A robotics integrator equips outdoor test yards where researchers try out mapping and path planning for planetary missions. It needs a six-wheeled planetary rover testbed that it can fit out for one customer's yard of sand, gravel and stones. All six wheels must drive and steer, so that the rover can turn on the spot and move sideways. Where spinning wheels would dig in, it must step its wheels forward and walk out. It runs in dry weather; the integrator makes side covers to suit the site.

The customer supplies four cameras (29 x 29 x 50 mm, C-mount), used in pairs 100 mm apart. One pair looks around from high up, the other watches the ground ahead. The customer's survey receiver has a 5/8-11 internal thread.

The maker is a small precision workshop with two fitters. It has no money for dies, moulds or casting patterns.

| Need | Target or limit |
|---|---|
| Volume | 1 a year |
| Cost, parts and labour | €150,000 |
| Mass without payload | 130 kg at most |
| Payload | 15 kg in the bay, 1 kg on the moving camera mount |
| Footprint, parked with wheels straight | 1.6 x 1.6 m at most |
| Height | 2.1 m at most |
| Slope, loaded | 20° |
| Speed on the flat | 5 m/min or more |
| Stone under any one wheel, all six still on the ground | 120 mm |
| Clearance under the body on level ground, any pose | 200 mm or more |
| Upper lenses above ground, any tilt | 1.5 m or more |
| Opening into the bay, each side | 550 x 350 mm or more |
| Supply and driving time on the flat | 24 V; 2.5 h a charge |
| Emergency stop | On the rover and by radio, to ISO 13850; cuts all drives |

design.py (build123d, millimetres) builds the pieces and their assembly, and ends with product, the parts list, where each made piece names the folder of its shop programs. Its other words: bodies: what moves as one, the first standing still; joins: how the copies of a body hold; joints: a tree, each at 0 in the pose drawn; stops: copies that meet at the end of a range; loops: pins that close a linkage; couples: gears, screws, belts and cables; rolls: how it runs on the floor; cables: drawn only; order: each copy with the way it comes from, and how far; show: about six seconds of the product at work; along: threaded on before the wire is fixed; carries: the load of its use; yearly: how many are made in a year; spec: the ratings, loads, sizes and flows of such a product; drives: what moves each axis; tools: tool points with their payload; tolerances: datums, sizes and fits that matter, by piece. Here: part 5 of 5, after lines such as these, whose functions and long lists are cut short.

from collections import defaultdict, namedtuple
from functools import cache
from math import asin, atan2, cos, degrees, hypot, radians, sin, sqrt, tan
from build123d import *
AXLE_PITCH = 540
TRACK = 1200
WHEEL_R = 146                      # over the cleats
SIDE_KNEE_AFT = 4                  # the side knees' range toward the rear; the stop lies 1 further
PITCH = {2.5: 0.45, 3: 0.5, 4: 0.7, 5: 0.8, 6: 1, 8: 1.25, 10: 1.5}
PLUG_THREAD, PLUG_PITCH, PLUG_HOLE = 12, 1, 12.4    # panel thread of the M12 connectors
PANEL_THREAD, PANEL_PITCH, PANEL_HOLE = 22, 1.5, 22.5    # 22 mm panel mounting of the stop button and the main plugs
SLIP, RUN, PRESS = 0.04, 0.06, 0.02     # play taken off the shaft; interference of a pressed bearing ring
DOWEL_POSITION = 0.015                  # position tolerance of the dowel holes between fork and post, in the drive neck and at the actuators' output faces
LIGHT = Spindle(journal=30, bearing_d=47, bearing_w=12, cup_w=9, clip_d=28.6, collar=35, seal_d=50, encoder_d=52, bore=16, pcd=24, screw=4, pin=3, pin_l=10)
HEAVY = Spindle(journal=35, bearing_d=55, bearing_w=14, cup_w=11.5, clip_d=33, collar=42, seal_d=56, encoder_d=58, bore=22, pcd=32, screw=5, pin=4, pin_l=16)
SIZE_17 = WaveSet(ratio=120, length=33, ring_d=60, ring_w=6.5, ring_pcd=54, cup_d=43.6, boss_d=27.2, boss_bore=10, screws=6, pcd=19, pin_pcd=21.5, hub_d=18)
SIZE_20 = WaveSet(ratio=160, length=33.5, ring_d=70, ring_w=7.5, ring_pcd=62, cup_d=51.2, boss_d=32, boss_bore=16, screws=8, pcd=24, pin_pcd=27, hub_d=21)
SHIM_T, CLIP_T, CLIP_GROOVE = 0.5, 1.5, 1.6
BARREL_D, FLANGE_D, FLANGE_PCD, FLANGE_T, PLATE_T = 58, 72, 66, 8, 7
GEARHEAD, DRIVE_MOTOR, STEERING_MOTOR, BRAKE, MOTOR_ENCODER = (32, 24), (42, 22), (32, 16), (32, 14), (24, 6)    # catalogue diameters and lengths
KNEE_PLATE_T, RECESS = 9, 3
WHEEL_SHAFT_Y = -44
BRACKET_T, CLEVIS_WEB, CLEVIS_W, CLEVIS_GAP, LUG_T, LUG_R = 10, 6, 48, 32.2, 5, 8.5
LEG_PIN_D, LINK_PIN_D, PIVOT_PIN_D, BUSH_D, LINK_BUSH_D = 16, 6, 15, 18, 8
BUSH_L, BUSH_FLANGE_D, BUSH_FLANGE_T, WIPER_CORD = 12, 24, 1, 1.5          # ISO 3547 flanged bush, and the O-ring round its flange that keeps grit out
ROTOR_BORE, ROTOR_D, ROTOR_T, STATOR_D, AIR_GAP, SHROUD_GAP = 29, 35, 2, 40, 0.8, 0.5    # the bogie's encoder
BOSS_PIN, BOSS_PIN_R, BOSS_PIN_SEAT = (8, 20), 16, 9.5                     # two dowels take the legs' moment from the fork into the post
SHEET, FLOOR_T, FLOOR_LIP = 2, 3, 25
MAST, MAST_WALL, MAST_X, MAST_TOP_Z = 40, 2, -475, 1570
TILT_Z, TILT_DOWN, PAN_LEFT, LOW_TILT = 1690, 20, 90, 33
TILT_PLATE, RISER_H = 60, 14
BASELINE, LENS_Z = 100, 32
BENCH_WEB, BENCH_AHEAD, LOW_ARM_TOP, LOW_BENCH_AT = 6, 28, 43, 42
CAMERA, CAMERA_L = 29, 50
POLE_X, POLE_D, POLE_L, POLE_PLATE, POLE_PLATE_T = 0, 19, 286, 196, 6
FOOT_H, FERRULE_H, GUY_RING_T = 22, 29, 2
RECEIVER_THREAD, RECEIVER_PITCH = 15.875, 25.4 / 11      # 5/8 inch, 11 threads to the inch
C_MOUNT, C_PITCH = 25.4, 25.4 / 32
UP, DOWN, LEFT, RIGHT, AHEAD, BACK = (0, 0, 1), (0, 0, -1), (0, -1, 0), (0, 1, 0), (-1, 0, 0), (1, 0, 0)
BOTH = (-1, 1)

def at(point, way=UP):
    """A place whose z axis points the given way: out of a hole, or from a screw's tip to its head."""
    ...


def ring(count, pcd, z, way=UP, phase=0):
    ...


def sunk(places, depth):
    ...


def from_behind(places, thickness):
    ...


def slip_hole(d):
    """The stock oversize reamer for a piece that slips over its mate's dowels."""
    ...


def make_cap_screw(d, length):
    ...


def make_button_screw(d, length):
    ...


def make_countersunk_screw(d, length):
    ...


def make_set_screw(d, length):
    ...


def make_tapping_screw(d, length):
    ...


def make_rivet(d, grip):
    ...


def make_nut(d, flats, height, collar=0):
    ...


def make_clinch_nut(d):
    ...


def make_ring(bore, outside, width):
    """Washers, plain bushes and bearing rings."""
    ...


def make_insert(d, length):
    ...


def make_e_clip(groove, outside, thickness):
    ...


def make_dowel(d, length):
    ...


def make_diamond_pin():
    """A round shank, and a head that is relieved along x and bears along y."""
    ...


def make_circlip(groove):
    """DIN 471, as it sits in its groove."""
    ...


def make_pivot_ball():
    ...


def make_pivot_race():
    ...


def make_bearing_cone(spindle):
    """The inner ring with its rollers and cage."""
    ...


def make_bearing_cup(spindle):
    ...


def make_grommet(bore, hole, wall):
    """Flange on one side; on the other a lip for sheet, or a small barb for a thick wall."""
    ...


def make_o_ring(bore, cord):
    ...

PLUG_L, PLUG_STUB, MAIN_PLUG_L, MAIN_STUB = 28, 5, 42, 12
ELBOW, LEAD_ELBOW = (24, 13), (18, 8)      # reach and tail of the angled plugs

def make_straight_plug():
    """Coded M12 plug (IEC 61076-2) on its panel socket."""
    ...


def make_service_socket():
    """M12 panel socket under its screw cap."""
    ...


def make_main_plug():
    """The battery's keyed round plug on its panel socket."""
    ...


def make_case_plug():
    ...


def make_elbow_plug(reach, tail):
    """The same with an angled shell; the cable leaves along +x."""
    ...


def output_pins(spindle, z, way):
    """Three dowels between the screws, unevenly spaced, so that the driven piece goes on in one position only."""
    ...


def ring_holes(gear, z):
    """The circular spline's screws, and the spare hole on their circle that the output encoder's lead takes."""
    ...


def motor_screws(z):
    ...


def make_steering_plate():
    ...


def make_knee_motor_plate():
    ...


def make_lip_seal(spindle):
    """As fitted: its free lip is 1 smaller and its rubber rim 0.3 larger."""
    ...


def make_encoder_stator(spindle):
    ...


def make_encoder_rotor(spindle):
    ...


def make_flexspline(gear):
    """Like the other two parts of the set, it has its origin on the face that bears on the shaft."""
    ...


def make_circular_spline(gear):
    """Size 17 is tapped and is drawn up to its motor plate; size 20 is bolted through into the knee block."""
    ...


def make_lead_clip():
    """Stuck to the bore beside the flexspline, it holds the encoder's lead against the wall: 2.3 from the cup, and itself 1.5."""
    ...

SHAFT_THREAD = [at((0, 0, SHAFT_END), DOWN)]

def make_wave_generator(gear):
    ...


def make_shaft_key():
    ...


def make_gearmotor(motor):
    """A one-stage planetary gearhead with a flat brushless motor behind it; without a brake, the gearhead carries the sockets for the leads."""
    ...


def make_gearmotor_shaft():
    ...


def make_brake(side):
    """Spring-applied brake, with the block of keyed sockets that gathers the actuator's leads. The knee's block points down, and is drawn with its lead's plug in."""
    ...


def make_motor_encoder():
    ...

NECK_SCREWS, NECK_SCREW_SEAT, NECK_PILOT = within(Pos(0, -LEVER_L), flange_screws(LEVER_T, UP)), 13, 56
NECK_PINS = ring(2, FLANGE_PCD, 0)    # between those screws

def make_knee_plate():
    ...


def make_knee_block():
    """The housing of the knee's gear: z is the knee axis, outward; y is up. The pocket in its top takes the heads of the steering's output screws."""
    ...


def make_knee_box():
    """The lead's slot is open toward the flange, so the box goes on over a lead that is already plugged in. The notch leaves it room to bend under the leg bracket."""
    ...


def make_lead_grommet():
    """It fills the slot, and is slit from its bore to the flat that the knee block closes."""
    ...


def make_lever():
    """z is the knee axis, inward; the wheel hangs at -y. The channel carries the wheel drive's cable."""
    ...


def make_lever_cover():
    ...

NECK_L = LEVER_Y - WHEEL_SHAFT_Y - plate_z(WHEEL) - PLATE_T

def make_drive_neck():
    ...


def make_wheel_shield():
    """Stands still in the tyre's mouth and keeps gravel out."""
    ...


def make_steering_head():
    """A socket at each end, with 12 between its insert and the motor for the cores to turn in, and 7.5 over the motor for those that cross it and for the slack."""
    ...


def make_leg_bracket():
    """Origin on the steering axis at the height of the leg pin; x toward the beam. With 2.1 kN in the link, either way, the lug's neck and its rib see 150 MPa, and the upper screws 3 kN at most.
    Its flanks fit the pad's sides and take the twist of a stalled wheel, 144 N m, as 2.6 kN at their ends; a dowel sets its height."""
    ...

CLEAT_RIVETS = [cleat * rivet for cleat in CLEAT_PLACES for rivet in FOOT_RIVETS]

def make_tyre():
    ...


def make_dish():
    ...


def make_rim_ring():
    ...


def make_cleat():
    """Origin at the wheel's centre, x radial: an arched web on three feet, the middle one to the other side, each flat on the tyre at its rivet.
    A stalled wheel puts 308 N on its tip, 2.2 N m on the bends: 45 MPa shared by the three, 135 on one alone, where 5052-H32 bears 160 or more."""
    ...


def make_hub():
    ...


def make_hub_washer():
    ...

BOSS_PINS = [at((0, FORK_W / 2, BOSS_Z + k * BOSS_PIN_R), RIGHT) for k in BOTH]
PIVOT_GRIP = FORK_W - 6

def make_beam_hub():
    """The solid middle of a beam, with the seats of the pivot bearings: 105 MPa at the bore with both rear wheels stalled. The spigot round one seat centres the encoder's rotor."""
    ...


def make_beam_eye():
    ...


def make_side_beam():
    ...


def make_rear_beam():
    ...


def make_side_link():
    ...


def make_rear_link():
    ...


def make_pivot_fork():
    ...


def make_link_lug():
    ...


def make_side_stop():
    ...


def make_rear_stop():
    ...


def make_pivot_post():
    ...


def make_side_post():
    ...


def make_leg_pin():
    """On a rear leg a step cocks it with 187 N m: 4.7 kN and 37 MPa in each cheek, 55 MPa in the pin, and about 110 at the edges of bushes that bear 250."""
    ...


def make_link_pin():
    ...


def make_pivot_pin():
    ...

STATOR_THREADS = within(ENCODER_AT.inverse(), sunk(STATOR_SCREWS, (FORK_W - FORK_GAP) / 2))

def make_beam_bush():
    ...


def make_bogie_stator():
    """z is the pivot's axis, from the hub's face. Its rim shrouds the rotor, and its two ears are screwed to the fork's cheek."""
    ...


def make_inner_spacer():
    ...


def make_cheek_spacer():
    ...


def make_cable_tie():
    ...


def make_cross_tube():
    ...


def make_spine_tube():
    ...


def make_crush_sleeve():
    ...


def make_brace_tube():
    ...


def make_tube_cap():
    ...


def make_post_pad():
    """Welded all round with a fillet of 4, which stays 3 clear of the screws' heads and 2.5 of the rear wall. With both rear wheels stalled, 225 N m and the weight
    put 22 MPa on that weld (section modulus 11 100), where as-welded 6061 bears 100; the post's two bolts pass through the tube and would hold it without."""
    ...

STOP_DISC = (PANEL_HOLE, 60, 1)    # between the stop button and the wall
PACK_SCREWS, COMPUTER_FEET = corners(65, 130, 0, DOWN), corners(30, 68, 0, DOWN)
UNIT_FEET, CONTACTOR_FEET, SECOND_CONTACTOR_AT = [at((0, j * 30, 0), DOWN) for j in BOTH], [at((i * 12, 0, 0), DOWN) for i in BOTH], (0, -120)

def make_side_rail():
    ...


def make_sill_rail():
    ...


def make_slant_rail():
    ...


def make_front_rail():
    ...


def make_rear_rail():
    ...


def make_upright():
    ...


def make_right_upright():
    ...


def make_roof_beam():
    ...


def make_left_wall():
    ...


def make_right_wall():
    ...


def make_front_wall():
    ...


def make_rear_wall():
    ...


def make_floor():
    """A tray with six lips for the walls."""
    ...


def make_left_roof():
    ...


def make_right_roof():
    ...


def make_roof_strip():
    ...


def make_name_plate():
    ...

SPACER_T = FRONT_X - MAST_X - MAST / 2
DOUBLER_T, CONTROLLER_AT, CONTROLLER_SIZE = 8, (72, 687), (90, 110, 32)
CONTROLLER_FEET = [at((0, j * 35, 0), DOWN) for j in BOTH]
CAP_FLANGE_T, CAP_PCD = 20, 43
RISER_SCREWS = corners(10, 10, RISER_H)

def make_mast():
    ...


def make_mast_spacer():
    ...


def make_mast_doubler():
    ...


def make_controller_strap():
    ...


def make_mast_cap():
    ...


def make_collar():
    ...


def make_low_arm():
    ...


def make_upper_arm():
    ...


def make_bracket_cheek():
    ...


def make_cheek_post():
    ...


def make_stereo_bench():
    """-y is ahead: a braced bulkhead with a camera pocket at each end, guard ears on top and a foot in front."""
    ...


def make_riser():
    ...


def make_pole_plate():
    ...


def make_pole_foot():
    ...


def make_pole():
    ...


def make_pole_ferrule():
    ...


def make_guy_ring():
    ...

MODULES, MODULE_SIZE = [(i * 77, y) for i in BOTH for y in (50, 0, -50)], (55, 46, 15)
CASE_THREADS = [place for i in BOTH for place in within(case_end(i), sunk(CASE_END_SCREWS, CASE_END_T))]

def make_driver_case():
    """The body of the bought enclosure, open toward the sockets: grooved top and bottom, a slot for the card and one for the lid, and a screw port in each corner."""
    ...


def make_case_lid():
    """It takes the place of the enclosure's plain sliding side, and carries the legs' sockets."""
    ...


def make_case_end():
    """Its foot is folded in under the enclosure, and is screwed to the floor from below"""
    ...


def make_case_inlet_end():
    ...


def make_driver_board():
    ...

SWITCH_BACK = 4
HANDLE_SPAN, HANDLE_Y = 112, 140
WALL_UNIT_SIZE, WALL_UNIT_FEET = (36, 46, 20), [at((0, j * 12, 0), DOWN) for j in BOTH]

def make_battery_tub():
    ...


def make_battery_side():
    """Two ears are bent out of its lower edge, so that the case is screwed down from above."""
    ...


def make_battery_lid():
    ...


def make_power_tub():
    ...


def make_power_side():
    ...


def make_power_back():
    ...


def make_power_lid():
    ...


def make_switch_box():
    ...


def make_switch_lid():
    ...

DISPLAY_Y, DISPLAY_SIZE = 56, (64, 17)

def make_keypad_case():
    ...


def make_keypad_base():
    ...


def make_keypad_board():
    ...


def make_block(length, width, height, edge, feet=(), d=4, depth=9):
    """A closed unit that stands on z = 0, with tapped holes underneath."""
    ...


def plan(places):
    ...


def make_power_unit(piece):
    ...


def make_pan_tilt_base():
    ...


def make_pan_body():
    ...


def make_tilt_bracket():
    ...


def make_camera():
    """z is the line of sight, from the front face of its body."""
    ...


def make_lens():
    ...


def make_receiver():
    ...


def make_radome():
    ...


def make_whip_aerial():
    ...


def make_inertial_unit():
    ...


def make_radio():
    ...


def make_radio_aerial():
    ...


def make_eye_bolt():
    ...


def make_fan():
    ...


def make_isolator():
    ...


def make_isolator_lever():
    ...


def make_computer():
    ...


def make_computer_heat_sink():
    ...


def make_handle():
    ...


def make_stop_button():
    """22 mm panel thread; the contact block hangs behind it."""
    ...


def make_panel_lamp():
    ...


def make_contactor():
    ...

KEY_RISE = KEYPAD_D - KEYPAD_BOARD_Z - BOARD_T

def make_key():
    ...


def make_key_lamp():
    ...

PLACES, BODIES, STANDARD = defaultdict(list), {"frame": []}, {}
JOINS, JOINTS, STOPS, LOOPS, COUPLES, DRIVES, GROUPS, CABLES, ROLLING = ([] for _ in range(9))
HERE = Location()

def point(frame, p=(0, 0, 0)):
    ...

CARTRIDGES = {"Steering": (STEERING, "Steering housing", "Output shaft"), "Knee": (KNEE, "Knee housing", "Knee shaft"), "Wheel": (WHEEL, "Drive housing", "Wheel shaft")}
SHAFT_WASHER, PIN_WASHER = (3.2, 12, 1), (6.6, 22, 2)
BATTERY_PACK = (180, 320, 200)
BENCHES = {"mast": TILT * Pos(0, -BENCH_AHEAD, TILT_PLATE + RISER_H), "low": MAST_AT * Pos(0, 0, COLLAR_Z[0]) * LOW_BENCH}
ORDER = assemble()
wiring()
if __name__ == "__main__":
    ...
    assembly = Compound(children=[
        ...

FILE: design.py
        *[place * make_steering_plate() for place in PLACES["Steering plate"]],  # Steering plate
        *[place * make_knee_motor_plate() for place in PLACES["Knee motor plate"]],  # Knee motor plate
        *[place * make_knee_plate() for place in PLACES["Knee plate"]],  # Knee plate
        *[place * make_knee_block() for place in PLACES["Knee block"]],  # Knee block
        *[place * make_knee_box() for place in PLACES["Knee box"]],  # Knee box
        *[place * make_lever() for place in PLACES["Lever"]],  # Lever
        *[place * make_lever_cover() for place in PLACES["Lever cover"]],  # Lever cover
        *[place * make_drive_neck() for place in PLACES["Drive neck"]],  # Drive neck
        *[place * make_wheel_shield() for place in PLACES["Wheel shield"]],  # Wheel shield
        *[place * make_steering_head() for place in PLACES["Steering head"]],  # Steering head
        *[place * make_leg_bracket() for place in PLACES["Leg bracket"]],  # Leg bracket
        *[place * make_tyre() for place in PLACES["Tyre"]],  # Tyre
        *[place * make_dish() for place in PLACES["Dish"]],  # Dish
        *[place * make_rim_ring() for place in PLACES["Rim ring"]],  # Rim ring
        *[place * make_cleat() for place in PLACES["Cleat"]],  # Cleat
        *[place * make_hub() for place in PLACES["Hub"]],  # Hub
        *[place * make_hub_washer() for place in PLACES["Hub washer"]],  # Hub washer
        *[place * make_side_beam() for place in PLACES["Side beam"]],  # Side beam
        *[place * make_rear_beam() for place in PLACES["Rear beam"]],  # Rear beam
        *[place * make_beam_hub() for place in PLACES["Beam hub"]],  # Beam hub
        *[place * make_beam_eye() for place in PLACES["Beam eye"]],  # Beam eye
        *[place * make_side_link() for place in PLACES["Side link"]],  # Side link
        *[place * make_rear_link() for place in PLACES["Rear link"]],  # Rear link
        *[place * make_pivot_fork() for place in PLACES["Pivot fork"]],  # Pivot fork
        *[place * make_link_lug() for place in PLACES["Link lug"]],  # Link lug
        *[place * make_side_stop() for place in PLACES["Side stop"]],  # Side stop
        *[place * make_rear_stop() for place in PLACES["Rear stop"]],  # Rear stop
        *[place * make_pivot_post() for place in PLACES["Pivot post"]],  # Pivot post
        *[place * make_side_post() for place in PLACES["Side post"]],  # Side post
        *[place * make_leg_pin() for place in PLACES["Leg pin"]],  # Leg pin
        *[place * make_link_pin() for place in PLACES["Link pin"]],  # Link pin
        *[place * make_pivot_pin() for place in PLACES["Pivot pin"]],  # Pivot pin
        *[place * make_inner_spacer() for place in PLACES["Inner spacer"]],  # Inner spacer
        *[place * make_cheek_spacer() for place in PLACES["Cheek spacer"]],  # Cheek spacer
        *[place * make_cross_tube() for place in PLACES["Cross tube"]],  # Cross tube
        *[place * make_spine_tube() for place in PLACES["Spine tube"]],  # Spine tube
        *[place * make_brace_tube() for place in PLACES["Brace tube"]],  # Brace tube
        *[place * make_crush_sleeve() for place in PLACES["Crush sleeve"]],  # Crush sleeve
        *[place * make_tube_cap() for place in PLACES["Tube cap"]],  # Tube cap
        *[place * make_post_pad() for place in PLACES["Post pad"]],  # Post pad
        *[place * make_side_rail() for place in PLACES["Side rail"]],  # Side rail
        *[place * make_sill_rail() for place in PLACES["Sill rail"]],  # Sill rail
        *[place * make_slant_rail() for place in PLACES["Slant rail"]],  # Slant rail
        *[place * make_front_rail() for place in PLACES["Front rail"]],  # Front rail
        *[place * make_rear_rail() for place in PLACES["Rear rail"]],  # Rear rail
        *[place * make_upright() for place in PLACES["Upright"]],  # Upright
        *[place * make_right_upright() for place in PLACES["Right upright"]],  # Right upright
        *[place * make_roof_beam() for place in PLACES["Roof beam"]],  # Roof beam
        *[place * make_left_wall() for place in PLACES["Left wall"]],  # Left wall
        *[place * make_right_wall() for place in PLACES["Right wall"]],  # Right wall
        *[place * make_front_wall() for place in PLACES["Front wall"]],  # Front wall
        *[place * make_rear_wall() for place in PLACES["Rear wall"]],  # Rear wall
        *[place * make_floor() for place in PLACES["Floor"]],  # Floor
        *[place * make_left_roof() for place in PLACES["Left roof"]],  # Left roof
        *[place * make_right_roof() for place in PLACES["Right roof"]],  # Right roof
        *[place * make_roof_strip() for place in PLACES["Roof strip"]],  # Roof strip
        *[place * make_name_plate() for place in PLACES["Name plate"]],  # Name plate
        *[place * make_mast() for place in PLACES["Mast"]],  # Mast
        *[place * make_mast_spacer() for place in PLACES["Mast spacer"]],  # Mast spacer
        *[place * make_mast_doubler() for place in PLACES["Mast doubler"]],  # Mast doubler
        *[place * make_controller_strap() for place in PLACES["Controller strap"]],  # Controller strap
        *[place * make_mast_cap() for place in PLACES["Mast cap"]],  # Mast cap
        *[place * make_collar() for place in PLACES["Collar"]],  # Collar
        *[place * make_low_arm() for place in PLACES["Low arm"]],  # Low arm
        *[place * make_upper_arm() for place in PLACES["Upper arm"]],  # Upper arm
        *[place * make_bracket_cheek() for place in PLACES["Bracket cheek"]],  # Bracket cheek
        *[place * make_cheek_post() for place in PLACES["Cheek post"]],  # Cheek post
        *[place * make_stereo_bench() for place in PLACES["Stereo bench"]],  # Stereo bench
        *[place * make_riser() for place in PLACES["Riser"]],  # Riser
        *[place * make_pole_plate() for place in PLACES["Pole plate"]],  # Pole plate
        *[place * make_pole_foot() for place in PLACES["Pole foot"]],  # Pole foot
        *[place * make_pole() for place in PLACES["Pole"]],  # Pole
        *[place * make_pole_ferrule() for place in PLACES["Pole ferrule"]],  # Pole ferrule
        *[place * make_guy_ring() for place in PLACES["Guy ring"]],  # Guy ring
        *[place * make_case_lid() for place in PLACES["Case lid"]],  # Case lid
        *[place * make_case_end() for place in PLACES["Case end"]],  # Case end
        *[place * make_case_inlet_end() for place in PLACES["Case inlet end"]],  # Case inlet end
        *[place * make_driver_board() for place in PLACES["Driver board"]],  # Driver board
        *[place * make_battery_tub() for place in PLACES["Battery tub"]],  # Battery tub
        *[place * make_battery_side() for place in PLACES["Battery side"]],  # Battery side
        *[place * make_battery_lid() for place in PLACES["Battery lid"]],  # Battery lid
        *[place * make_power_tub() for place in PLACES["Power tub"]],  # Power tub
        *[place * make_power_side() for place in PLACES["Power side"]],  # Power side
        *[place * make_power_back() for place in PLACES["Power back"]],  # Power back
        *[place * make_power_lid() for place in PLACES["Power lid"]],  # Power lid
        *[place * make_switch_box() for place in PLACES["Switch box"]],  # Switch box
        *[place * make_switch_lid() for place in PLACES["Switch lid"]],  # Switch lid
        *[place * make_keypad_case() for place in PLACES["Keypad case"]],  # Keypad case
        *[place * make_keypad_base() for place in PLACES["Keypad base"]],  # Keypad base
        *[place * make_keypad_board() for place in PLACES["Keypad board"]],  # Keypad board
        *[place * make_bearing_cone(LIGHT) for place in PLACES["Output bearing inner ring"]],  # Output bearing inner ring
        *[place * make_bearing_cone(HEAVY) for place in PLACES["Knee output bearing inner ring"]],  # Knee output bearing inner ring
        *[place * make_bearing_cup(LIGHT) for place in PLACES["Output bearing outer ring"]],  # Output bearing outer ring
        *[place * make_bearing_cup(HEAVY) for place in PLACES["Knee output bearing outer ring"]],  # Knee output bearing outer ring
        *[place * make_ring(LIGHT.journal + 0.1, LIGHT.journal + 5, SHIM_T) for place in PLACES["Bearing shim"]],  # Bearing shim
        *[place * make_ring(HEAVY.journal + 0.1, HEAVY.journal + 5, SHIM_T) for place in PLACES["Knee bearing shim"]],  # Knee bearing shim
        *[place * make_circlip(LIGHT.clip_d) for place in PLACES["Circlip"]],  # Circlip
        *[place * make_circlip(HEAVY.clip_d) for place in PLACES["Knee circlip"]],  # Knee circlip
        *[place * make_pivot_ball() for place in PLACES["Pivot bearing inner ring"]],  # Pivot bearing inner ring

        *[place * make_pivot_race() for place in PLACES["Pivot bearing outer ring"]],  # Pivot bearing outer ring
        *[place * make_lip_seal(LIGHT) for place in PLACES["Lip seal"]],  # Lip seal
        *[place * make_lip_seal(HEAVY) for place in PLACES["Knee lip seal"]],  # Knee lip seal
        *[place * make_encoder_stator(LIGHT) for place in PLACES["Output encoder stator"]],  # Output encoder stator
        *[place * make_encoder_stator(HEAVY) for place in PLACES["Knee output encoder stator"]],  # Knee output encoder stator
        *[place * make_encoder_rotor(LIGHT) for place in PLACES["Output encoder rotor"]],  # Output encoder rotor
        *[place * make_encoder_rotor(HEAVY) for place in PLACES["Knee output encoder rotor"]],  # Knee output encoder rotor
        *[place * make_flexspline(SIZE_17) for place in PLACES["Flexspline"]],  # Flexspline
        *[place * make_flexspline(SIZE_20) for place in PLACES["Knee flexspline"]],  # Knee flexspline
        *[place * make_circular_spline(SIZE_17) for place in PLACES["Circular spline"]],  # Circular spline
        *[place * make_circular_spline(SIZE_20) for place in PLACES["Knee circular spline"]],  # Knee circular spline
        *[place * make_wave_generator(SIZE_17) for place in PLACES["Wave generator"]],  # Wave generator
        *[place * make_wave_generator(SIZE_20) for place in PLACES["Knee wave generator"]],  # Knee wave generator
        *[place * make_gearmotor(STEERING_MOTOR) for place in PLACES["Steering gearmotor"]],  # Steering gearmotor
        *[place * make_gearmotor_shaft() for place in PLACES["Steering gearmotor shaft"]],  # Steering gearmotor shaft
        *[place * make_gearmotor(DRIVE_MOTOR) for place in PLACES["Knee gearmotor"]],  # Knee gearmotor
        *[place * make_gearmotor_shaft() for place in PLACES["Knee gearmotor shaft"]],  # Knee gearmotor shaft
        *[place * make_brake(-1) for place in PLACES["Knee brake"]],  # Knee brake
        *[place * make_motor_encoder() for place in PLACES["Knee motor encoder"]],  # Knee motor encoder
        *[place * make_gearmotor(DRIVE_MOTOR) for place in PLACES["Wheel gearmotor"]],  # Wheel gearmotor
        *[place * make_gearmotor_shaft() for place in PLACES["Wheel gearmotor shaft"]],  # Wheel gearmotor shaft
        *[place * make_brake(1) for place in PLACES["Wheel brake"]],  # Wheel brake
        *[place * make_motor_encoder() for place in PLACES["Wheel motor encoder"]],  # Wheel motor encoder
        *[place * make_shaft_key() for place in PLACES["Shaft key"]],  # Shaft key
        *[place * make_ring(*SHAFT_WASHER) for place in PLACES["Shaft washer"]],  # Shaft washer
        *[place * make_lead_clip() for place in PLACES["Lead clip"]],  # Lead clip
        *[place * make_ring(ROTOR_BORE, ROTOR_D, ROTOR_T) for place in PLACES["Bogie encoder rotor"]],  # Bogie encoder rotor
        *[place * make_bogie_stator() for place in PLACES["Bogie encoder stator"]],  # Bogie encoder stator
        *[place * make_ring(LINK_PIN_D, LINK_BUSH_D + 0.04, LUG_T) for place in PLACES["Link bush"]],  # Link bush
        *[place * make_beam_bush() for place in PLACES["Beam bush"]],  # Beam bush
        *[place * make_ring(*PIN_WASHER) for place in PLACES["Pin washer"]],  # Pin washer
        *[place * make_elbow_plug(*ELBOW) for place in PLACES["Elbow plug"]],  # Elbow plug
        *[place * make_elbow_plug(*ELBOW) for place in PLACES["Lever plug"]],  # Lever plug
        *[place * make_elbow_plug(*LEAD_ELBOW) for place in PLACES["Lead plug"]],  # Lead plug
        *[place * make_case_plug() for place in PLACES["Upper case plug"]],  # Upper case plug
        *[place * make_case_plug() for place in PLACES["Lower case plug"]],  # Lower case plug
        *[place * make_straight_plug() for place in PLACES["Straight plug"]],  # Straight plug
        *[place * make_straight_plug() for place in PLACES["Computer plug"]],  # Computer plug
        *[place * make_straight_plug() for place in PLACES["Pan-tilt plug"]],  # Pan-tilt plug
        *[place * make_straight_plug() for place in PLACES["Radio plug"]],  # Radio plug
        *[place * make_straight_plug() for place in PLACES["Fan plug"]],  # Fan plug
        *[place * make_straight_plug() for place in PLACES["Keypad plug"]],  # Keypad plug
        *[place * make_straight_plug() for place in PLACES["Stop plug"]],  # Stop plug
        *[place * make_service_socket() for place in PLACES["Service socket"]],  # Service socket
        *[place * make_main_plug() for place in PLACES["Main plug"]],  # Main plug
        *[place * make_main_plug() for place in PLACES["Isolator plug"]],  # Isolator plug
        *[place * make_nut(PANEL_THREAD, 26, 4) for place in PLACES["Panel nut"]],  # Panel nut
        *[place * make_nut(PLUG_THREAD, 15, 2) for place in PLACES["Socket nut"]],  # Socket nut
        *[place * make_lead_grommet() for place in PLACES["Lead grommet"]],  # Lead grommet
        *[place * make_grommet(10.5, 14, SWITCH_BACK + SHEET) for place in PLACES["Battery grommet"]],  # Battery grommet
        *[place * make_grommet(4, 10, POLE_PLATE_T + SHEET) for place in PLACES["Pole grommet"]],  # Pole grommet
        *[place * make_grommet(20, 24, DOUBLER_T + SHEET + SPACER_T + MAST_WALL) for place in PLACES["Mast grommet"]],  # Mast grommet
        *[place * make_grommet(17, 22, SHEET) for place in PLACES["Wide grommet"]],  # Wide grommet
        *[place * make_cable_tie() for place in PLACES["Cable tie"]],  # Cable tie
        *[place * make_driver_case() for place in PLACES["Driver case"]],  # Driver case
        *[place * make_block(*MODULE_SIZE, 1) for place in PLACES["Servo module"]],  # Servo module
        *[place * make_key() for place in PLACES["Key"]],  # Key
        *[place * make_key_lamp() for place in PLACES["Key lamp"]],  # Key lamp
        *[place * make_block(*DISPLAY_SIZE, KEY_RISE, 0.3) for place in PLACES["Display"]],  # Display
        *[place * make_fan() for place in PLACES["Fan"]],  # Fan
        *[place * make_isolator() for place in PLACES["Isolator"]],  # Isolator
        *[place * make_isolator_lever() for place in PLACES["Isolator lever"]],  # Isolator lever
        *[place * make_computer() for place in PLACES["Computer"]],  # Computer
        *[place * make_computer_heat_sink() for place in PLACES["Computer heat sink"]],  # Computer heat sink
        *[place * make_power_unit("Fuse block") for place in PLACES["Fuse block"]],  # Fuse block
        *[place * make_block(*WALL_UNIT_SIZE, 2, plan(WALL_UNIT_FEET)) for place in PLACES["Converter"]],  # Converter
        *[place * make_power_unit("Network switch") for place in PLACES["Network switch"]],  # Network switch
        *[place * make_power_unit("Safety relay") for place in PLACES["Safety relay"]],  # Safety relay
        *[place * make_block(*WALL_UNIT_SIZE, 2, plan(WALL_UNIT_FEET)) for place in PLACES["Precharger"]],  # Precharger
        *[place * make_block(*BATTERY_PACK, 4, plan(PACK_SCREWS), 6, 14) for place in PLACES["Battery pack"]],  # Battery pack
        *[place * make_handle() for place in PLACES["Handle"]],  # Handle
        *[place * make_contactor() for place in PLACES["Contactor"]],  # Contactor
        *[place * make_block(22, 46, 30, 2, ((0, -14), (0, 14))) for place in PLACES["Main fuse"]],  # Main fuse
        *[place * make_stop_button() for place in PLACES["Stop button"]],  # Stop button
        *[place * make_ring(*STOP_DISC) for place in PLACES["Stop disc"]],  # Stop disc
        *[place * make_panel_lamp() for place in PLACES["Panel lamp"]],  # Panel lamp
        *[place * make_pan_tilt_base() for place in PLACES["Pan-tilt base"]],  # Pan-tilt base
        *[place * make_pan_body() for place in PLACES["Pan body"]],  # Pan body
        *[place * make_tilt_bracket() for place in PLACES["Tilt bracket"]],  # Tilt bracket
        *[place * make_block(*CONTROLLER_SIZE, 2, plan(CONTROLLER_FEET)) for place in PLACES["Pan-tilt controller"]],  # Pan-tilt controller
        *[place * make_camera() for place in PLACES["Camera"]],  # Camera
        *[place * make_lens() for place in PLACES["Lens"]],  # Lens
        *[place * make_receiver() for place in PLACES["Receiver"]],  # Receiver
        *[place * make_radome() for place in PLACES["Radome"]],  # Radome
        *[place * make_whip_aerial() for place in PLACES["Whip aerial"]],  # Whip aerial
        *[place * make_inertial_unit() for place in PLACES["Inertial unit"]],  # Inertial unit
        *[place * make_radio() for place in PLACES["Radio"]],  # Radio
        *[place * make_radio_aerial() for place in PLACES["Radio aerial"]],  # Radio aerial
        *[place * make_eye_bolt() for place in PLACES["Eye bolt"]],  # Eye bolt
        *[place * make_button_screw(3, 10) for place in PLACES["Button screw M3x10"]],  # Button screw M3x10
        *[place * make_button_screw(3, 6) for place in PLACES["Button screw M3x6"]],  # Button screw M3x6
        *[place * make_button_screw(3, 8) for place in PLACES["Button screw M3x8"]],  # Button screw M3x8
        *[place * make_button_screw(4, 10) for place in PLACES["Button screw M4x10"]],  # Button screw M4x10
        *[place * make_button_screw(4, 12) for place in PLACES["Button screw M4x12"]],  # Button screw M4x12
        *[place * make_button_screw(4, 8) for place in PLACES["Button screw M4x8"]],  # Button screw M4x8
        *[place * make_button_screw(6, 12) for place in PLACES["Button screw M6x12"]],  # Button screw M6x12
        *[place * make_cap_screw(3, 10) for place in PLACES["Cap screw M3x10"]],  # Cap screw M3x10
        *[place * make_cap_screw(3, 12) for place in PLACES["Cap screw M3x12"]],  # Cap screw M3x12
        *[place * make_cap_screw(3, 14) for place in PLACES["Cap screw M3x14"]],  # Cap screw M3x14
        *[place * make_cap_screw(3, 18) for place in PLACES["Cap screw M3x18"]],  # Cap screw M3x18
        *[place * make_cap_screw(3, 20) for place in PLACES["Cap screw M3x20"]],  # Cap screw M3x20
        *[place * make_cap_screw(3, 25) for place in PLACES["Cap screw M3x25"]],  # Cap screw M3x25
        *[place * make_cap_screw(3, 6) for place in PLACES["Cap screw M3x6"]],  # Cap screw M3x6
        *[place * make_cap_screw(3, 8) for place in PLACES["Cap screw M3x8"]],  # Cap screw M3x8
        *[place * make_cap_screw(4, 10) for place in PLACES["Cap screw M4x10"]],  # Cap screw M4x10
        *[place * make_cap_screw(4, 12) for place in PLACES["Cap screw M4x12"]],  # Cap screw M4x12
        *[place * make_cap_screw(4, 14) for place in PLACES["Cap screw M4x14"]],  # Cap screw M4x14
        *[place * make_cap_screw(4, 16) for place in PLACES["Cap screw M4x16"]],  # Cap screw M4x16
        *[place * make_cap_screw(4, 30) for place in PLACES["Cap screw M4x30"]],  # Cap screw M4x30
        *[place * make_cap_screw(4, 8) for place in PLACES["Cap screw M4x8"]],  # Cap screw M4x8
        *[place * make_cap_screw(5, 12) for place in PLACES["Cap screw M5x12"]],  # Cap screw M5x12
        *[place * make_cap_screw(5, 14) for place in PLACES["Cap screw M5x14"]],  # Cap screw M5x14
        *[place * make_cap_screw(5, 16) for place in PLACES["Cap screw M5x16"]],  # Cap screw M5x16
        *[place * make_cap_screw(5, 18) for place in PLACES["Cap screw M5x18"]],  # Cap screw M5x18
        *[place * make_cap_screw(6, 16) for place in PLACES["Cap screw M6x16"]],  # Cap screw M6x16
        *[place * make_cap_screw(6, 25) for place in PLACES["Cap screw M6x25"]],  # Cap screw M6x25
        *[place * make_cap_screw(6, 45) for place in PLACES["Cap screw M6x45"]],  # Cap screw M6x45
        *[place * make_cap_screw(6, 55) for place in PLACES["Cap screw M6x55"]],  # Cap screw M6x55
        *[place * make_cap_screw(6, 65) for place in PLACES["Cap screw M6x65"]],  # Cap screw M6x65
        *[place * make_cap_screw(8, 20) for place in PLACES["Cap screw M8x20"]],  # Cap screw M8x20
        *[place * make_clinch_nut(3) for place in PLACES["Clinch nut M3"]],  # Clinch nut M3
        *[place * make_clinch_nut(4) for place in PLACES["Clinch nut M4"]],  # Clinch nut M4
        *[place * make_clinch_nut(6) for place in PLACES["Clinch nut M6"]],  # Clinch nut M6
        *[place * make_countersunk_screw(3, 10) for place in PLACES["Countersunk screw M3x10"]],  # Countersunk screw M3x10
        *[place * make_countersunk_screw(3, 25) for place in PLACES["Countersunk screw M3x25"]],  # Countersunk screw M3x25
        *[place * make_countersunk_screw(3, 8) for place in PLACES["Countersunk screw M3x8"]],  # Countersunk screw M3x8
        *[place * make_countersunk_screw(4, 10) for place in PLACES["Countersunk screw M4x10"]],  # Countersunk screw M4x10
        *[place * make_countersunk_screw(4, 16) for place in PLACES["Countersunk screw M4x16"]],  # Countersunk screw M4x16
        *[place * make_countersunk_screw(5, 14) for place in PLACES["Countersunk screw M5x14"]],  # Countersunk screw M5x14
        *[place * make_dowel(3, 10) for place in PLACES["Dowel 3x10"]],  # Dowel 3x10
        *[place * make_diamond_pin() for place in PLACES["Diamond pin"]],  # Diamond pin
        *[place * make_dowel(4, 16) for place in PLACES["Dowel 4x16"]],  # Dowel 4x16
        *[place * make_dowel(6, 16) for place in PLACES["Dowel 6x16"]],  # Dowel 6x16
        *[place * make_dowel(8, 20) for place in PLACES["Dowel 8x20"]],  # Dowel 8x20
        *[place * make_e_clip(4, 9, 0.7) for place in PLACES["E-clip 4"]],  # E-clip 4
        *[place * make_insert(3, 5) for place in PLACES["Insert M3x5"]],  # Insert M3x5
        *[place * make_nut(6, 10, 5.2, 1.8) for place in PLACES["Lock nut M6"]],  # Lock nut M6
        *[place * make_nut(3, 5.5, 2.4) for place in PLACES["Nut M3"]],  # Nut M3
        *[place * make_o_ring(BUSH_FLANGE_D, WIPER_CORD) for place in PLACES["O-ring 24x1.5"]],  # O-ring 24x1.5
        *[place * make_rivet(2, 3) for place in PLACES["Rivet 2x3"]],  # Rivet 2x3
        *[place * make_rivet(3, 4.5) for place in PLACES["Rivet 3x4.5"]],  # Rivet 3x4.5
        *[place * make_rivet(4, 4) for place in PLACES["Rivet 4x4"]],  # Rivet 4x4
        *[place * make_rivet(4, 5) for place in PLACES["Rivet 4x5"]],  # Rivet 4x5
        *[place * make_set_screw(6, 8) for place in PLACES["Set screw M6x8"]],  # Set screw M6x8
        *[place * make_tapping_screw(2.9, 9.5) for place in PLACES["Tapping screw 2.9x9.5"]],  # Tapping screw 2.9x9.5
        *[place * make_nut(10, 16, 5) for place in PLACES["Thin nut M10"]],  # Thin nut M10
        *[place * make_ring(10.5, 25, 4) for place in PLACES["Washer M10"]],  # Washer M10
        *[place * make_ring(6.4, 12, 1.6) for place in PLACES["Washer M6"]],  # Washer M6
    ])

BILLET, PANEL, PROFILE, STAINLESS = "aluminium 6061-T6", "aluminium 5052-H32", "aluminium 6063-T6", "stainless steel 303"
BRIGHT, ANODISED, STEEL = "aluminium", "black anodised", "stainless steel"
WAVE_SET = "strain wave reducer component set, size 17, 120:1, 31 N m rated, 70 N m peak"
KNEE_WAVE_SET = "strain wave reducer component set, size 20, 160:1, 52 N m rated, 120 N m peak, 191 N m momentary"
OUTPUT_BEARING = "tapered roller bearing 32906, 30 x 47 x 12"
KNEE_BEARING = "tapered roller bearing 32907, 35 x 55 x 14"
PIVOT_BEARING = "spherical plain bearing GE 15 C, 15 x 26 x 12, PTFE-lined"
OUTPUT_ENCODER = "hollow-shaft absolute encoder 30 x 52, 17 bit, 5 V, with plug-ended lead"
KNEE_ENCODER = "hollow-shaft absolute encoder 35 x 58, 17 bit, 5 V, with plug-ended lead"
BOGIE_ENCODER = "shrouded ring absolute encoder 19 x 40, scanned all round, air gap 0.3 to 1.3, 14 bit, 5 V"
STEERING_DRIVE = "flat brushless motor 32 x 16, 24 V 20 W 0.04 N m, with Hall sensors and one-stage 6.6:1 gearhead 32 x 24 with keyed 8 mm shaft"
KNEE_DRIVE = "flat brushless motor 42 x 22, 24 V 60 W 0.11 N m, with one-stage 6.6:1 gearhead 32 x 24 with keyed 8 mm shaft, spring-applied brake 0.14 N m and 500-line encoder"
WHEEL_DRIVE = "flat brushless motor 42 x 22, 24 V 60 W 0.11 N m, with one-stage 4.5:1 gearhead 32 x 24 with keyed 8 mm shaft, spring-applied brake 0.14 N m and 500-line encoder"
LEG_PLUG = "miniature circular plug, shell 10, 26 crimp contacts 5 A, on its flanged socket"
PAN_TILT = "pan-tilt unit with stepper motors, worm gears and home switches, 24 V 13 W"
ISOLATOR_UNIT = "rotary battery isolator switch 48 V 100 A"
COMPUTER_UNIT = "fanless computer 24 V 45 W with four PoE ports and three RS-232 ports that supply 5 or 12 V"
RECEIVER_UNIT = "survey GNSS receiver 12 V 5 W with quick-release stem and whip aerial"
RADIO_UNIT = "Ethernet radio modem with two-channel remote stop relay 12 V 4 W"


def threads(places, d, depth, pitch=None, male=False):
    return [{"male": male, "d": d, "pitch": pitch or PITCH[d], "from": point(p), "to": point(p, (0, 0, -depth))} for p in places]


def dowel_holes(places, d):
    return {"features": [{"at": point(place), "d": d, "size": "H7", "position": DOWEL_POSITION} for place in sunk(places, d / 2)]}


def output_face(spindle, z, way, driven=False):
    """The dowel holes of an output shaft, or of the piece that it drives, are placed from the face and the pilot at which the two meet."""
    pilot = (spindle.collar / 2, 0, RECESS / 2) if driven else ((spindle.collar - SLIP) / 2, 0, -RECESS / 2)
    return {"datums": [[spindle.pcd / 2, 0, z], point(at((0, 0, z), way), pilot)],
            **dowel_holes(output_pins(spindle, z, way), slip_hole(spindle.pin) if driven else spindle.pin)}


def made(name, material, finish, **more):
    return {name: {"folder": name.lower().replace(" ", "_"), "material": material, "finish": finish, **more}}


def bought(name, what, finish, material, grams, tapped_holes=(), **more):
    return {name: {"bought": what, "finish": finish, "material": material, "grams": grams, **({"threads": tapped_holes} if tapped_holes else {}), **more}}


def coded_plug(name, what):
    return bought(name, f"{what}, on its M12 x 1 panel socket", "nickel", "zinc", 28, threads([HERE], PLUG_THREAD, PLUG_STUB, PLUG_PITCH, True))


def mirrored_rows(joint, *angles):
    """Angles of the front, middle and rear left leg; the right ones mirror them."""
    return {f"{row} {side} {joint}": j * angle for row, angle in zip(("front", "middle", "rear"), angles) for side, j in (("left", 1), ("right", -1))}


def steered(front, middle, rear):
    return mirrored_rows("steering", front, middle, rear)


def knees(front, middle, rear):
    """A positive angle swings the wheel aft."""
    return mirrored_rows("knee", front, middle, rear)


def every_leg(joint, left, right):
    return {f"{row} {side} {joint}": angle for row in ("front", "middle", "rear") for side, angle in (("left", left), ("right", right))}


POINT_TURN, STRIDE = round(degrees(atan2(AXLE_PITCH, TRACK / 2))), round(degrees(asin(1 / 2)))    # swung so far either way, a wheel steps as far as its lever is long

product = {
    "name": "Six-wheeled planetary rover testbed",
    "yearly": 1,
    "pieces": {
        **made("Drive housing", BILLET, ANODISED),
        **made("Steering housing", BILLET, ANODISED),
        **made("Knee housing", BILLET, ANODISED),
        **made("Left knee housing", BILLET, ANODISED),
        **made("Right knee housing", BILLET, ANODISED),
        **made("Output shaft", STAINLESS, STEEL),
        **made("Knee shaft", STAINLESS, STEEL),
        **made("Wheel shaft", STAINLESS, STEEL),
        **made("Motor plate", BILLET, ANODISED),
        **made("Steering plate", BILLET, ANODISED),
        **made("Knee motor plate", BILLET, ANODISED),
        **made("Knee plate", BILLET, ANODISED),
        **made("Knee block", BILLET, ANODISED),
        **made("Knee box", BILLET, ANODISED),
        **made("Lever", BILLET, ANODISED),
        **made("Lever cover", PANEL, ANODISED),
        **made("Drive neck", BILLET, ANODISED),
        **made("Wheel shield", PANEL, ANODISED),
        **made("Steering head", BILLET, ANODISED),
        **made("Leg bracket", BILLET, BRIGHT),
        **made("Tyre", PANEL, "#9a9a9e paint"),
        **made("Dish", PANEL, BRIGHT),
        **made("Rim ring", PANEL, ANODISED),
        **made("Cleat", PANEL, BRIGHT),
        **made("Hub", BILLET, ANODISED),
        **made("Hub washer", "stainless steel 304", STEEL),
        **made("Side beam", BILLET, BRIGHT),
        **made("Rear beam", BILLET, BRIGHT),
        **made("Beam hub", BILLET, BRIGHT),
        **made("Beam eye", BILLET, BRIGHT),
        **made("Side link", BILLET, BRIGHT),
        **made("Rear link", BILLET, BRIGHT),
        **made("Pivot fork", BILLET, BRIGHT),
        **made("Link lug", BILLET, BRIGHT),
        **made("Side stop", "PA6", "white plastic"),
        **made("Rear stop", "PA6", "white plastic"),
        **made("Pivot post", BILLET, BRIGHT),
        **made("Side post", BILLET, BRIGHT),
        **made("Leg pin", "stainless steel 420", STEEL),
        **made("Link pin", STAINLESS, STEEL),
        **made("Pivot pin", "stainless steel 420", STEEL, threads=threads([Pos(0, 0, PIVOT_GRIP + 12)], 10, 11, 1.5, True)),
        **made("Inner spacer", STAINLESS, STEEL),
        **made("Cheek spacer", STAINLESS, STEEL),
        **made("Cross tube", BILLET, BRIGHT),
        **made("Spine tube", BILLET, BRIGHT),
        **made("Brace tube", BILLET, BRIGHT),
        **made("Crush sleeve", BILLET, BRIGHT),
        **made("Tube cap", PANEL, BRIGHT),
        **made("Post pad", BILLET, BRIGHT),
        **made("Side rail", PROFILE, BRIGHT),
        **made("Sill rail", PROFILE, BRIGHT),
        **made("Slant rail", PROFILE, BRIGHT),
        **made("Front rail", PROFILE, BRIGHT),
        **made("Rear rail", PROFILE, BRIGHT),
        **made("Upright", PROFILE, BRIGHT),
        **made("Right upright", PROFILE, BRIGHT),
        **made("Roof beam", PROFILE, BRIGHT),
        **made("Left wall", PANEL, BRIGHT),
        **made("Right wall", PANEL, BRIGHT),
        **made("Front wall", PANEL, BRIGHT),
        **made("Rear wall", PANEL, BRIGHT),
        **made("Floor", PANEL, BRIGHT),
        **made("Left roof", PANEL, BRIGHT),
        **made("Right roof", PANEL, BRIGHT),
        **made("Roof strip", PANEL, BRIGHT),
        **made("Name plate", "brass C260", "brass"),
        **made("Mast", PROFILE, BRIGHT),
        **made("Mast spacer", BILLET, BRIGHT),
        **made("Mast doubler", BILLET, BRIGHT),
        **made("Controller strap", PANEL, BRIGHT),
        **made("Mast cap", BILLET, BRIGHT),
        **made("Collar", BILLET, BRIGHT),
        **made("Low arm", BILLET, BRIGHT),
        **made("Upper arm", BILLET, BRIGHT),
        **made("Bracket cheek", PANEL, BRIGHT),
        **made("Cheek post", BILLET, BRIGHT),
        **made("Stereo bench", BILLET, BRIGHT),
        **made("Riser", BILLET, BRIGHT),
        **made("Pole plate", BILLET, BRIGHT),
        **made("Pole foot", "brass C360", "brass"),
        **made("Pole", PROFILE, ANODISED),
        **made("Pole ferrule", "brass C360", "brass", threads=threads([Pos(0, 0, FERRULE_H + 18)], RECEIVER_THREAD, 14, RECEIVER_PITCH, True)),
        **made("Guy ring", "stainless steel 304", STEEL),
        **made("Case lid", PANEL, BRIGHT),
        **made("Case end", PANEL, BRIGHT),
        **made("Case inlet end", PANEL, BRIGHT),
        **made("Driver board", "FR4", "green plastic"),
        **made("Battery tub", PANEL, BRIGHT),
        **made("Battery side", PANEL, BRIGHT),
        **made("Battery lid", PANEL, BRIGHT),
        **made("Power tub", PANEL, "grey paint"),
        **made("Power side", PANEL, "grey paint"),
        **made("Power back", PANEL, "grey paint"),
        **made("Power lid", PANEL, "grey paint"),
        **made("Switch box", BILLET, "#39434d paint"),
        **made("Switch lid", PANEL, "#39434d paint"),
        **made("Keypad case", "PA12", "white plastic"),
        **made("Keypad base", PANEL, BRIGHT),
        **made("Keypad board", "FR4", "green plastic"),
        **bought("Output bearing inner ring", OUTPUT_BEARING, "steel", "steel", 48),
        **bought("Output bearing outer ring", OUTPUT_BEARING, "steel", "steel", 26),
        **bought("Knee output bearing inner ring", KNEE_BEARING, "steel", "steel", 80),
        **bought("Knee output bearing outer ring", KNEE_BEARING, "steel", "steel", 43),
        **bought("Bearing shim", "laminated shim 30 x 35 x 0.5, peeled to take out the end play", STEEL, "stainless steel", 1),
        **bought("Knee bearing shim", "laminated shim 35 x 40 x 0.5, peeled to take out the end play", STEEL, "stainless steel", 1.2),
        **bought("Circlip", "circlip DIN 471 30 x 1.5", "blackened steel", "spring steel", 3.3, flexible=True),
        **bought("Knee circlip", "circlip DIN 471 35 x 1.5", "blackened steel", "spring steel", 4, flexible=True),
        **bought("Pivot bearing inner ring", PIVOT_BEARING, "steel", "steel", 14),
        **bought("Pivot bearing outer ring", PIVOT_BEARING, "steel", "steel", 11),
        **bought("Lip seal", "rotary shaft seal 35 x 50 x 7 NBR", "black rubber", "rubber NBR", 11),
        **bought("Knee lip seal", "rotary shaft seal 42 x 56 x 7 NBR", "black rubber", "rubber NBR", 12),
        **bought("Output encoder stator", OUTPUT_ENCODER, "green plastic", "PBT-GF30", 12),
        **bought("Output encoder rotor", OUTPUT_ENCODER, "steel", "steel", 10),
        **bought("Knee output encoder stator", KNEE_ENCODER, "green plastic", "PBT-GF30", 14),
        **bought("Knee output encoder rotor", KNEE_ENCODER, "steel", "steel", 12),
        **bought("Diamond pin", "diamond locating pin 3 x 8, hardened stainless, shank m6, head g6", "stainless steel", "stainless steel", 0.4),
        **bought("Flexspline", WAVE_SET, "steel", "steel", 30),
        **bought("Circular spline", WAVE_SET, "steel", "steel", 64, threads(ring_holes(SIZE_17, SIZE_17.length)[0], 3, SIZE_17.ring_w)),
        **bought("Wave generator", WAVE_SET, "steel", "steel", 60),
        **bought("Knee flexspline", KNEE_WAVE_SET, "steel", "steel", 50),
        **bought("Knee circular spline", KNEE_WAVE_SET, "steel", "steel", 100),
        **bought("Knee wave generator", KNEE_WAVE_SET, "steel", "steel", 130),
        **bought("Steering gearmotor", STEERING_DRIVE, "steel", "steel", 190, threads(motor_screws(0), 3, 7)),
        **bought("Steering gearmotor shaft", STEERING_DRIVE, "steel", "steel", 12, threads(SHAFT_THREAD, 3, 9)),

        **bought("Knee gearmotor", KNEE_DRIVE, "steel", "steel", 270, threads(motor_screws(0), 3, 7)),
        **bought("Knee gearmotor shaft", KNEE_DRIVE, "steel", "steel", 12, threads(SHAFT_THREAD, 3, 9)),
        **bought("Knee brake", KNEE_DRIVE, "blackened steel", "steel", 70),
        **bought("Knee motor encoder", KNEE_DRIVE, "black plastic", "PBT-GF30", 5),
        **bought("Wheel gearmotor", WHEEL_DRIVE, "steel", "steel", 270, threads(motor_screws(0), 3, 7)),
        **bought("Wheel gearmotor shaft", WHEEL_DRIVE, "steel", "steel", 12, threads(SHAFT_THREAD, 3, 9)),
        **bought("Wheel brake", WHEEL_DRIVE, "blackened steel", "steel", 70),
        **bought("Wheel motor encoder", WHEEL_DRIVE, "black plastic", "PBT-GF30", 5),
        **bought("Shaft key", "parallel key DIN 6885 A 2 x 2 x 10", "steel", "steel", 0.3),
        **bought("Shaft washer", "washer 3.2 x 12 x 1", STEEL, "stainless steel", 0.8),
        **bought("Lead clip", "adhesive wire clip 10 x 8, for a lead of 2", "white plastic", "PA6", 0.2),
        **bought("Bogie encoder rotor", BOGIE_ENCODER, "steel", "steel", 5),
        **bought("Bogie encoder stator", BOGIE_ENCODER, "black plastic", "PBT-GF30", 7, threads(STATOR_THREADS, 3, 5.5)),
        **bought("Link bush", "PTFE-lined wrapped bush 6 x 8 x 5", "bronze", "phosphor bronze", 1),
        **bought("Beam bush", "PTFE-lined wrapped flanged bush ISO 3547, 16 x 18 x 12, dry-running", "bronze", "phosphor bronze", 6.5),
        **bought("Pin washer", "washer DIN 440, 6.6 x 22 x 2", "zinc steel", "steel", 5.4),
        **bought("Elbow plug", f"angled {LEG_PLUG}, key A", "nickel", "aluminium", 30),
        **bought("Upper case plug", f"straight {LEG_PLUG}, key A", "nickel", "aluminium", 28),
        **bought("Lever plug", f"angled {LEG_PLUG}, key B", "nickel", "aluminium", 30),
        **bought("Lower case plug", f"straight {LEG_PLUG}, key B", "nickel", "aluminium", 28),
        **bought("Lead plug", f"angled {LEG_PLUG}, key C", "black paint", "aluminium", 25),
        **coded_plug("Straight plug", "L-coded plug, 4 contacts 16 A"),
        **coded_plug("Computer plug", "Y-coded plug, 4 power contacts 6 A and 4 data contacts"),
        **coded_plug("Pan-tilt plug", "A-coded plug, 8 contacts 2 A"),
        **coded_plug("Radio plug", "A-coded plug, 12 contacts 1.5 A"),
        **coded_plug("Fan plug", "T-coded plug, 4 contacts 12 A"),
        **coded_plug("Keypad plug", "B-coded plug, 5 contacts 4 A"),
        **coded_plug("Stop plug", "D-coded plug, 4 contacts 4 A"),
        **bought("Service socket", "X-coded Ethernet panel socket M12 x 1 with screw cap", "nickel", "zinc", 22, threads([HERE], PLUG_THREAD, PLUG_STUB, PLUG_PITCH, True)),
        **bought("Main plug", "keyed round plug, 3 power contacts 70 A and 5 signal contacts, on its M22 x 1.5 panel socket", "nickel", "zinc", 95, threads([HERE], PANEL_THREAD, MAIN_STUB, PANEL_PITCH, True)),
        **bought("Isolator plug", "keyed round plug, 2 power contacts 70 A, on its M22 x 1.5 panel socket", "nickel", "zinc", 95, threads([HERE], PANEL_THREAD, MAIN_STUB, PANEL_PITCH, True)),
        **bought("Panel nut", "panel nut M22 x 1.5", "nickel", "brass", 7, threads([Pos(0, 0, 4)], PANEL_THREAD, 4, PANEL_PITCH)),
        **bought("Socket nut", "panel nut M12 x 1", "nickel", "brass", 1.2, threads([Pos(0, 0, 2)], PLUG_THREAD, 2, PLUG_PITCH)),
        **bought("Lead grommet", "slit U-shaped edge grommet, 5 bore, for a slot 8 wide in a wall of 2", "black rubber", "rubber EPDM", 1),
        **bought("Battery grommet", "sleeve grommet 10 x 14", "black rubber", "rubber EPDM", 1),
        **bought("Pole grommet", "sleeve grommet 4 x 10", "black rubber", "rubber EPDM", 1),
        **bought("Mast grommet", "sleeve grommet 20 x 24", "black rubber", "rubber EPDM", 4),
        **bought("Wide grommet", "grommet 17 x 22", "black rubber", "rubber EPDM", 2),
        **bought("Cable tie", "cable tie 4.5 x 120", "white plastic", "PA6", 1),
        **bought("Driver case", "extruded enclosure for a 160 x 220 Eurocard, 220 x 165 x 51.5, with card slots and a sliding side", BRIGHT, "aluminium", 400, threads(CASE_THREADS, 3, 10)),
        **bought("Servo module", "board-mount brushless servo drive 24 V 5 A, 10 A peak, with CAN, encoder inputs and brake output", "black paint", "aluminium", 50),
        **bought("Key", "sealed push button 16 mm with solder pins", "stainless steel", "stainless steel", 9),
        **bought("Key lamp", "LED 3 mm 10 mA on a spacer", "red plastic", "PC", 0.3),
        **bought("Display", "four-digit LED display module 5 V, I2C", "#3a0808 plastic", "PC", 14),
        **bought("Fan", "fan 120 x 25, 24 V 3 W, with finger guard", "black plastic", "PBT-GF30", 160),
        **bought("Isolator", ISOLATOR_UNIT, "white plastic", "PA6-GF30", 110),
        **bought("Isolator lever", ISOLATOR_UNIT, "black plastic", "PA6-GF30", 20),
        **bought("Computer", COMPUTER_UNIT, "dark grey paint", "aluminium", 2200, threads(COMPUTER_FEET, 4, 9)),
        **bought("Computer heat sink", COMPUTER_UNIT, "#b5a678 paint", "aluminium", 1400),
        **bought("Fuse block", "fuse and terminal block, two rails of 6 ways, 32 V 80 A", "black plastic", "PBT-GF30", 300, threads(UNIT_FEET, 4, 9)),
        **bought("Converter", "potted DC/DC converter 24 V to 12 V 2 A", "aluminium", "aluminium", 60, threads(WALL_UNIT_FEET, 4, 9)),
        **bought("Network switch", "Ethernet switch and three-channel CAN gateway with digital I/O, 24 V 6 W", "blue paint", "aluminium", 380, threads(UNIT_FEET, 4, 9)),
        **bought("Safety relay", "two-channel emergency stop relay 24 V with feedback loop and reset input, 2 contacts 6 A", "yellow plastic", "PA6", 190, threads(UNIT_FEET, 4, 9)),
        **bought("Precharger", "precharge relay 24 V with 1.5 ohm resistor, which closes its contactor once the load is charged", "black plastic", "PBT-GF30", 60, threads(WALL_UNIT_FEET, 4, 9)),
        **bought("Battery pack", "LiFePO4 battery 25.6 V 40 Ah, 80 A continuous, with protection board and thermistor", "blue plastic", "ABS", 10500, threads(PACK_SCREWS, 6, 14)),
        **bought("Handle", "bow handle 112 mm with foot plates, M5", "chrome", "steel", 95, threads([at((*p, 0), DOWN) for p in ((-HANDLE_SPAN / 2, 0), (HANDLE_SPAN / 2, 0))], 5, 12)),
        **bought("Contactor", "contactor 24 V coil with suppressor, 50 A, with mirror contact", "black plastic", "PBT-GF30", 120, threads(CONTACTOR_FEET, 4, 8)),
        **bought("Main fuse", "fuse holder with 60 A bolt-down fuse", "black plastic", "PBT-GF30", 45, threads([at((*p, 0), DOWN) for p in ((0, -14), (0, 14))], 4, 9)),
        **bought("Stop button", "latching emergency stop button 22 mm, 2 NC", "red plastic", "PA6", 60, threads([HERE], PANEL_THREAD, 12, PANEL_PITCH, True)),
        **bought("Stop disc", "yellow legend disc 60 x 1 for a 22 mm stop button", "yellow plastic", "ABS", 3),
        **bought("Panel lamp", "indicator lamp 24 V, M12 x 1", "#a05060 plastic", "PC", 6, threads([HERE], PLUG_THREAD, 14, PLUG_PITCH, True)),
        **bought("Pan-tilt base", PAN_TILT, "black paint", "aluminium", 600, threads(ring(4, CAP_PCD, 0, DOWN, 45), 3, 8)),
        **bought("Pan body", PAN_TILT, "black paint", "aluminium", 520),
        **bought("Tilt bracket", PAN_TILT, "black paint", "aluminium", 60, threads(sunk(RISER_SCREWS, RISER_H - TILT_PLATE), 4, 6)),
        **bought("Pan-tilt controller", "pan-tilt stepper controller 24 V 13 W", "black paint", "aluminium", 230, threads(CONTROLLER_FEET, 4, 9)),
        **bought("Camera", "GigE camera 29 x 29, C-mount, PoE 3 W", "black paint", "aluminium", 90, threads([at((0, 0, BENCH_WEB))], C_MOUNT, 5, C_PITCH) + threads([at((i * CAMERA / 2, 0, BENCH_WEB - y), (i, 0, 0)) for i in BOTH for y in (14, 34)], 3, 6)),
        **bought("Lens", "C-mount wide-angle lens with hood", "black paint", "aluminium", 130, threads([HERE], C_MOUNT, 4, C_PITCH, True)),
        **bought("Receiver", RECEIVER_UNIT, "grey plastic", "PC", 900, threads([at((0, 0, 0), DOWN)], RECEIVER_THREAD, 19, RECEIVER_PITCH)),
        **bought("Radome", RECEIVER_UNIT, "white plastic", "PC", 200),
        **bought("Whip aerial", RECEIVER_UNIT, "black plastic", "TPU", 20),
        **bought("Inertial unit", "inertial measurement unit 5 V 0.5 W", "orange paint", "aluminium", 55),
        **bought("Radio", RADIO_UNIT, "light grey paint", "aluminium", 260, threads([at((*p, 0), DOWN) for p in ((-40, 0), (40, 0))], 4, 9)),
        **bought("Radio aerial", RADIO_UNIT, "black plastic", "TPU", 15),
        **bought("Eye bolt", "eye bolt M4 x 8, stainless", "stainless steel", "stainless steel", 5, threads([HERE], 4, 8, 0.7, True)),
        **STANDARD,
    },
    "tolerances": {
        "Pivot fork": dowel_holes(BOSS_PINS, BOSS_PIN[0]),
        "Side post": dowel_holes(from_behind(BOSS_PINS, 0), BOSS_PIN[0]),
        "Pivot post": dowel_holes(from_behind(BOSS_PINS, 0), BOSS_PIN[0]),
        **{shaft: output_face(unit.spindle, 0, DOWN) for unit, _, shaft in CARTRIDGES.values()},
        "Knee plate": output_face(LIGHT, KNEE_PLATE_T - RECESS, UP, driven=True),
        "Lever": output_face(HEAVY, RECESS, DOWN, driven=True),
        "Hub": output_face(LIGHT, WHEEL_SHAFT_Y, UP, driven=True),
        "Drive neck": {"datums": [[0, FLANGE_PCD / 2, NECK_L], [(NECK_PILOT - SLIP) / 2, 0, NECK_L + 1]], **dowel_holes(sunk(NECK_PINS, -NECK_L), 3)},
    },
    "bodies": BODIES,
    "joins": JOINS,
    "joints": JOINTS,
    "stops": STOPS,
    "loops": LOOPS,
    "couples": COUPLES,
    "drives": DRIVES,
    "rolls": {"along": AHEAD, "wheels": ROLLING},
    "tools": [{"on": "Stereo bench-1", "at": point(BENCHES["mast"], (0, 0, LENS_Z)), "payload_kg": 1}],
    "carries": [{"on": ["Floor-1"], "newtons": 150}],
    # Rails, all from the 25.6 V 40 Ah pack through the 60 A main fuse, the isolator on the left wall and the 70 A main plugs, on ETFE cores of 6 mm2 as far as the 80 A fuse block:
    #   24 V drives: contactor in the switch box -> second contactor in the power case -> fuse block -> a 15 A fuse and a 2.5 mm2 cable for each driver case,
    #     and a 2 A fuse for the pan-tilt controller. Without this rail all twenty drives are dead and the twelve brakes close.
    #     At peak torque and full speed a wheel draws 2.5 A from it, a knee 2.7, a steering drive 1.6 and a brake coil 0.25: 14.6 A a case, 44.4 A in all with pan and tilt.
    #     With the logic rail that is 49.4 A, 82% of the main fuse. The controller also shares out a limit of 12 A a case by slowing its drives, so no fuse or plug sees over 80% for long.
    #     The fuses of the drives' branches add up to 47 A: an overload opens one of them, and the computer and the radio stay alive.
    #   24 V logic, 5 A, not switched: computer (5 A fuse), network switch, each fan and the converter (1 A each). The charger plugs into the switch box's outlet.
    #   24 V control, behind a 2 A fuse on the logic rail: safety relay, both coils, precharger and the two lamps.
    #   12 V, 2 A from the converter: the radio.
    # Stop: each of the safety relay's two channels runs through one contact of the stop button and one of the radio's relay, whose cable ends on the power case.
    #   The relay feeds both coils. It is reset by a key of the keypad, by way of the gateway's output, and only while the mirror contacts show both contactors open.
    #   The first contactor closes with the second open; the precharger then fills the boards' 11.5 mF through 1.5 ohm, 17 A at most, and closes the second after 0.1 s.
    # Each driver board carries six servo modules on its own terminated CAN bus, each behind a 5 A fuse, with motor, brake and encoder connections:
    #   upper plug of a leg -> steering head: steering motor, its Hall sensors and output encoder; on by the thin lead: knee motor, brake and two encoders.
    #   lower plug of a leg -> lever: wheel motor, brake and two encoders. The bogie's encoder joins one of the lower plugs.
    # Pan and tilt steppers and their home switches: the black controller, by a cable inside the mast. Computer, that controller, radio and service socket: the Ethernet switch.
    # The computer feeds and reads the four cameras on its PoE ports, and the receiver (12 V), inertial unit and keypad (5 V) on its RS-232 ports.
    "cables": CABLES,
    "order": ORDER,
    "show": [
        {"move": {"pan": -PAN_LEFT, "tilt": 15}, "seconds": 1},
        {"move": {"roll": 500}, "seconds": 1.5},
        {"move": {**steered(-POINT_TURN, 0, POINT_TURN), "pan": -200, "tilt": -30}, "seconds": 1},
        {"move": {**every_leg("steering", 90, 90), "pan": 0, "tilt": 0}, "seconds": 1},
        {"move": every_leg("steering", 0, 0), "seconds": 0.7},
        {"move": knees(SIDE_KNEE_AFT, -STRIDE, STRIDE), "seconds": 0.6},
        {"move": knees(-40, -40, -40), "seconds": 0.7},
        {"move": {"left beam": 13, "right beam": -13, "rear beam": 5}, "seconds": 0.5},
        {"move": {"left beam": 0, "right beam": 0, "rear beam": 0}, "seconds": 0.5},
        {"move": knees(0, 0, 0), "seconds": 0.6},
    ],
    # It stands on 34 degrees sideways. Nose down it stands on 27 with straight knees and on 25 with the side ones against their aft stops.
    "spec": {"grams": 100000, "volts": 24, "size": [2 * (AXLE_PITCH + WHEEL_R), None, None]},
}
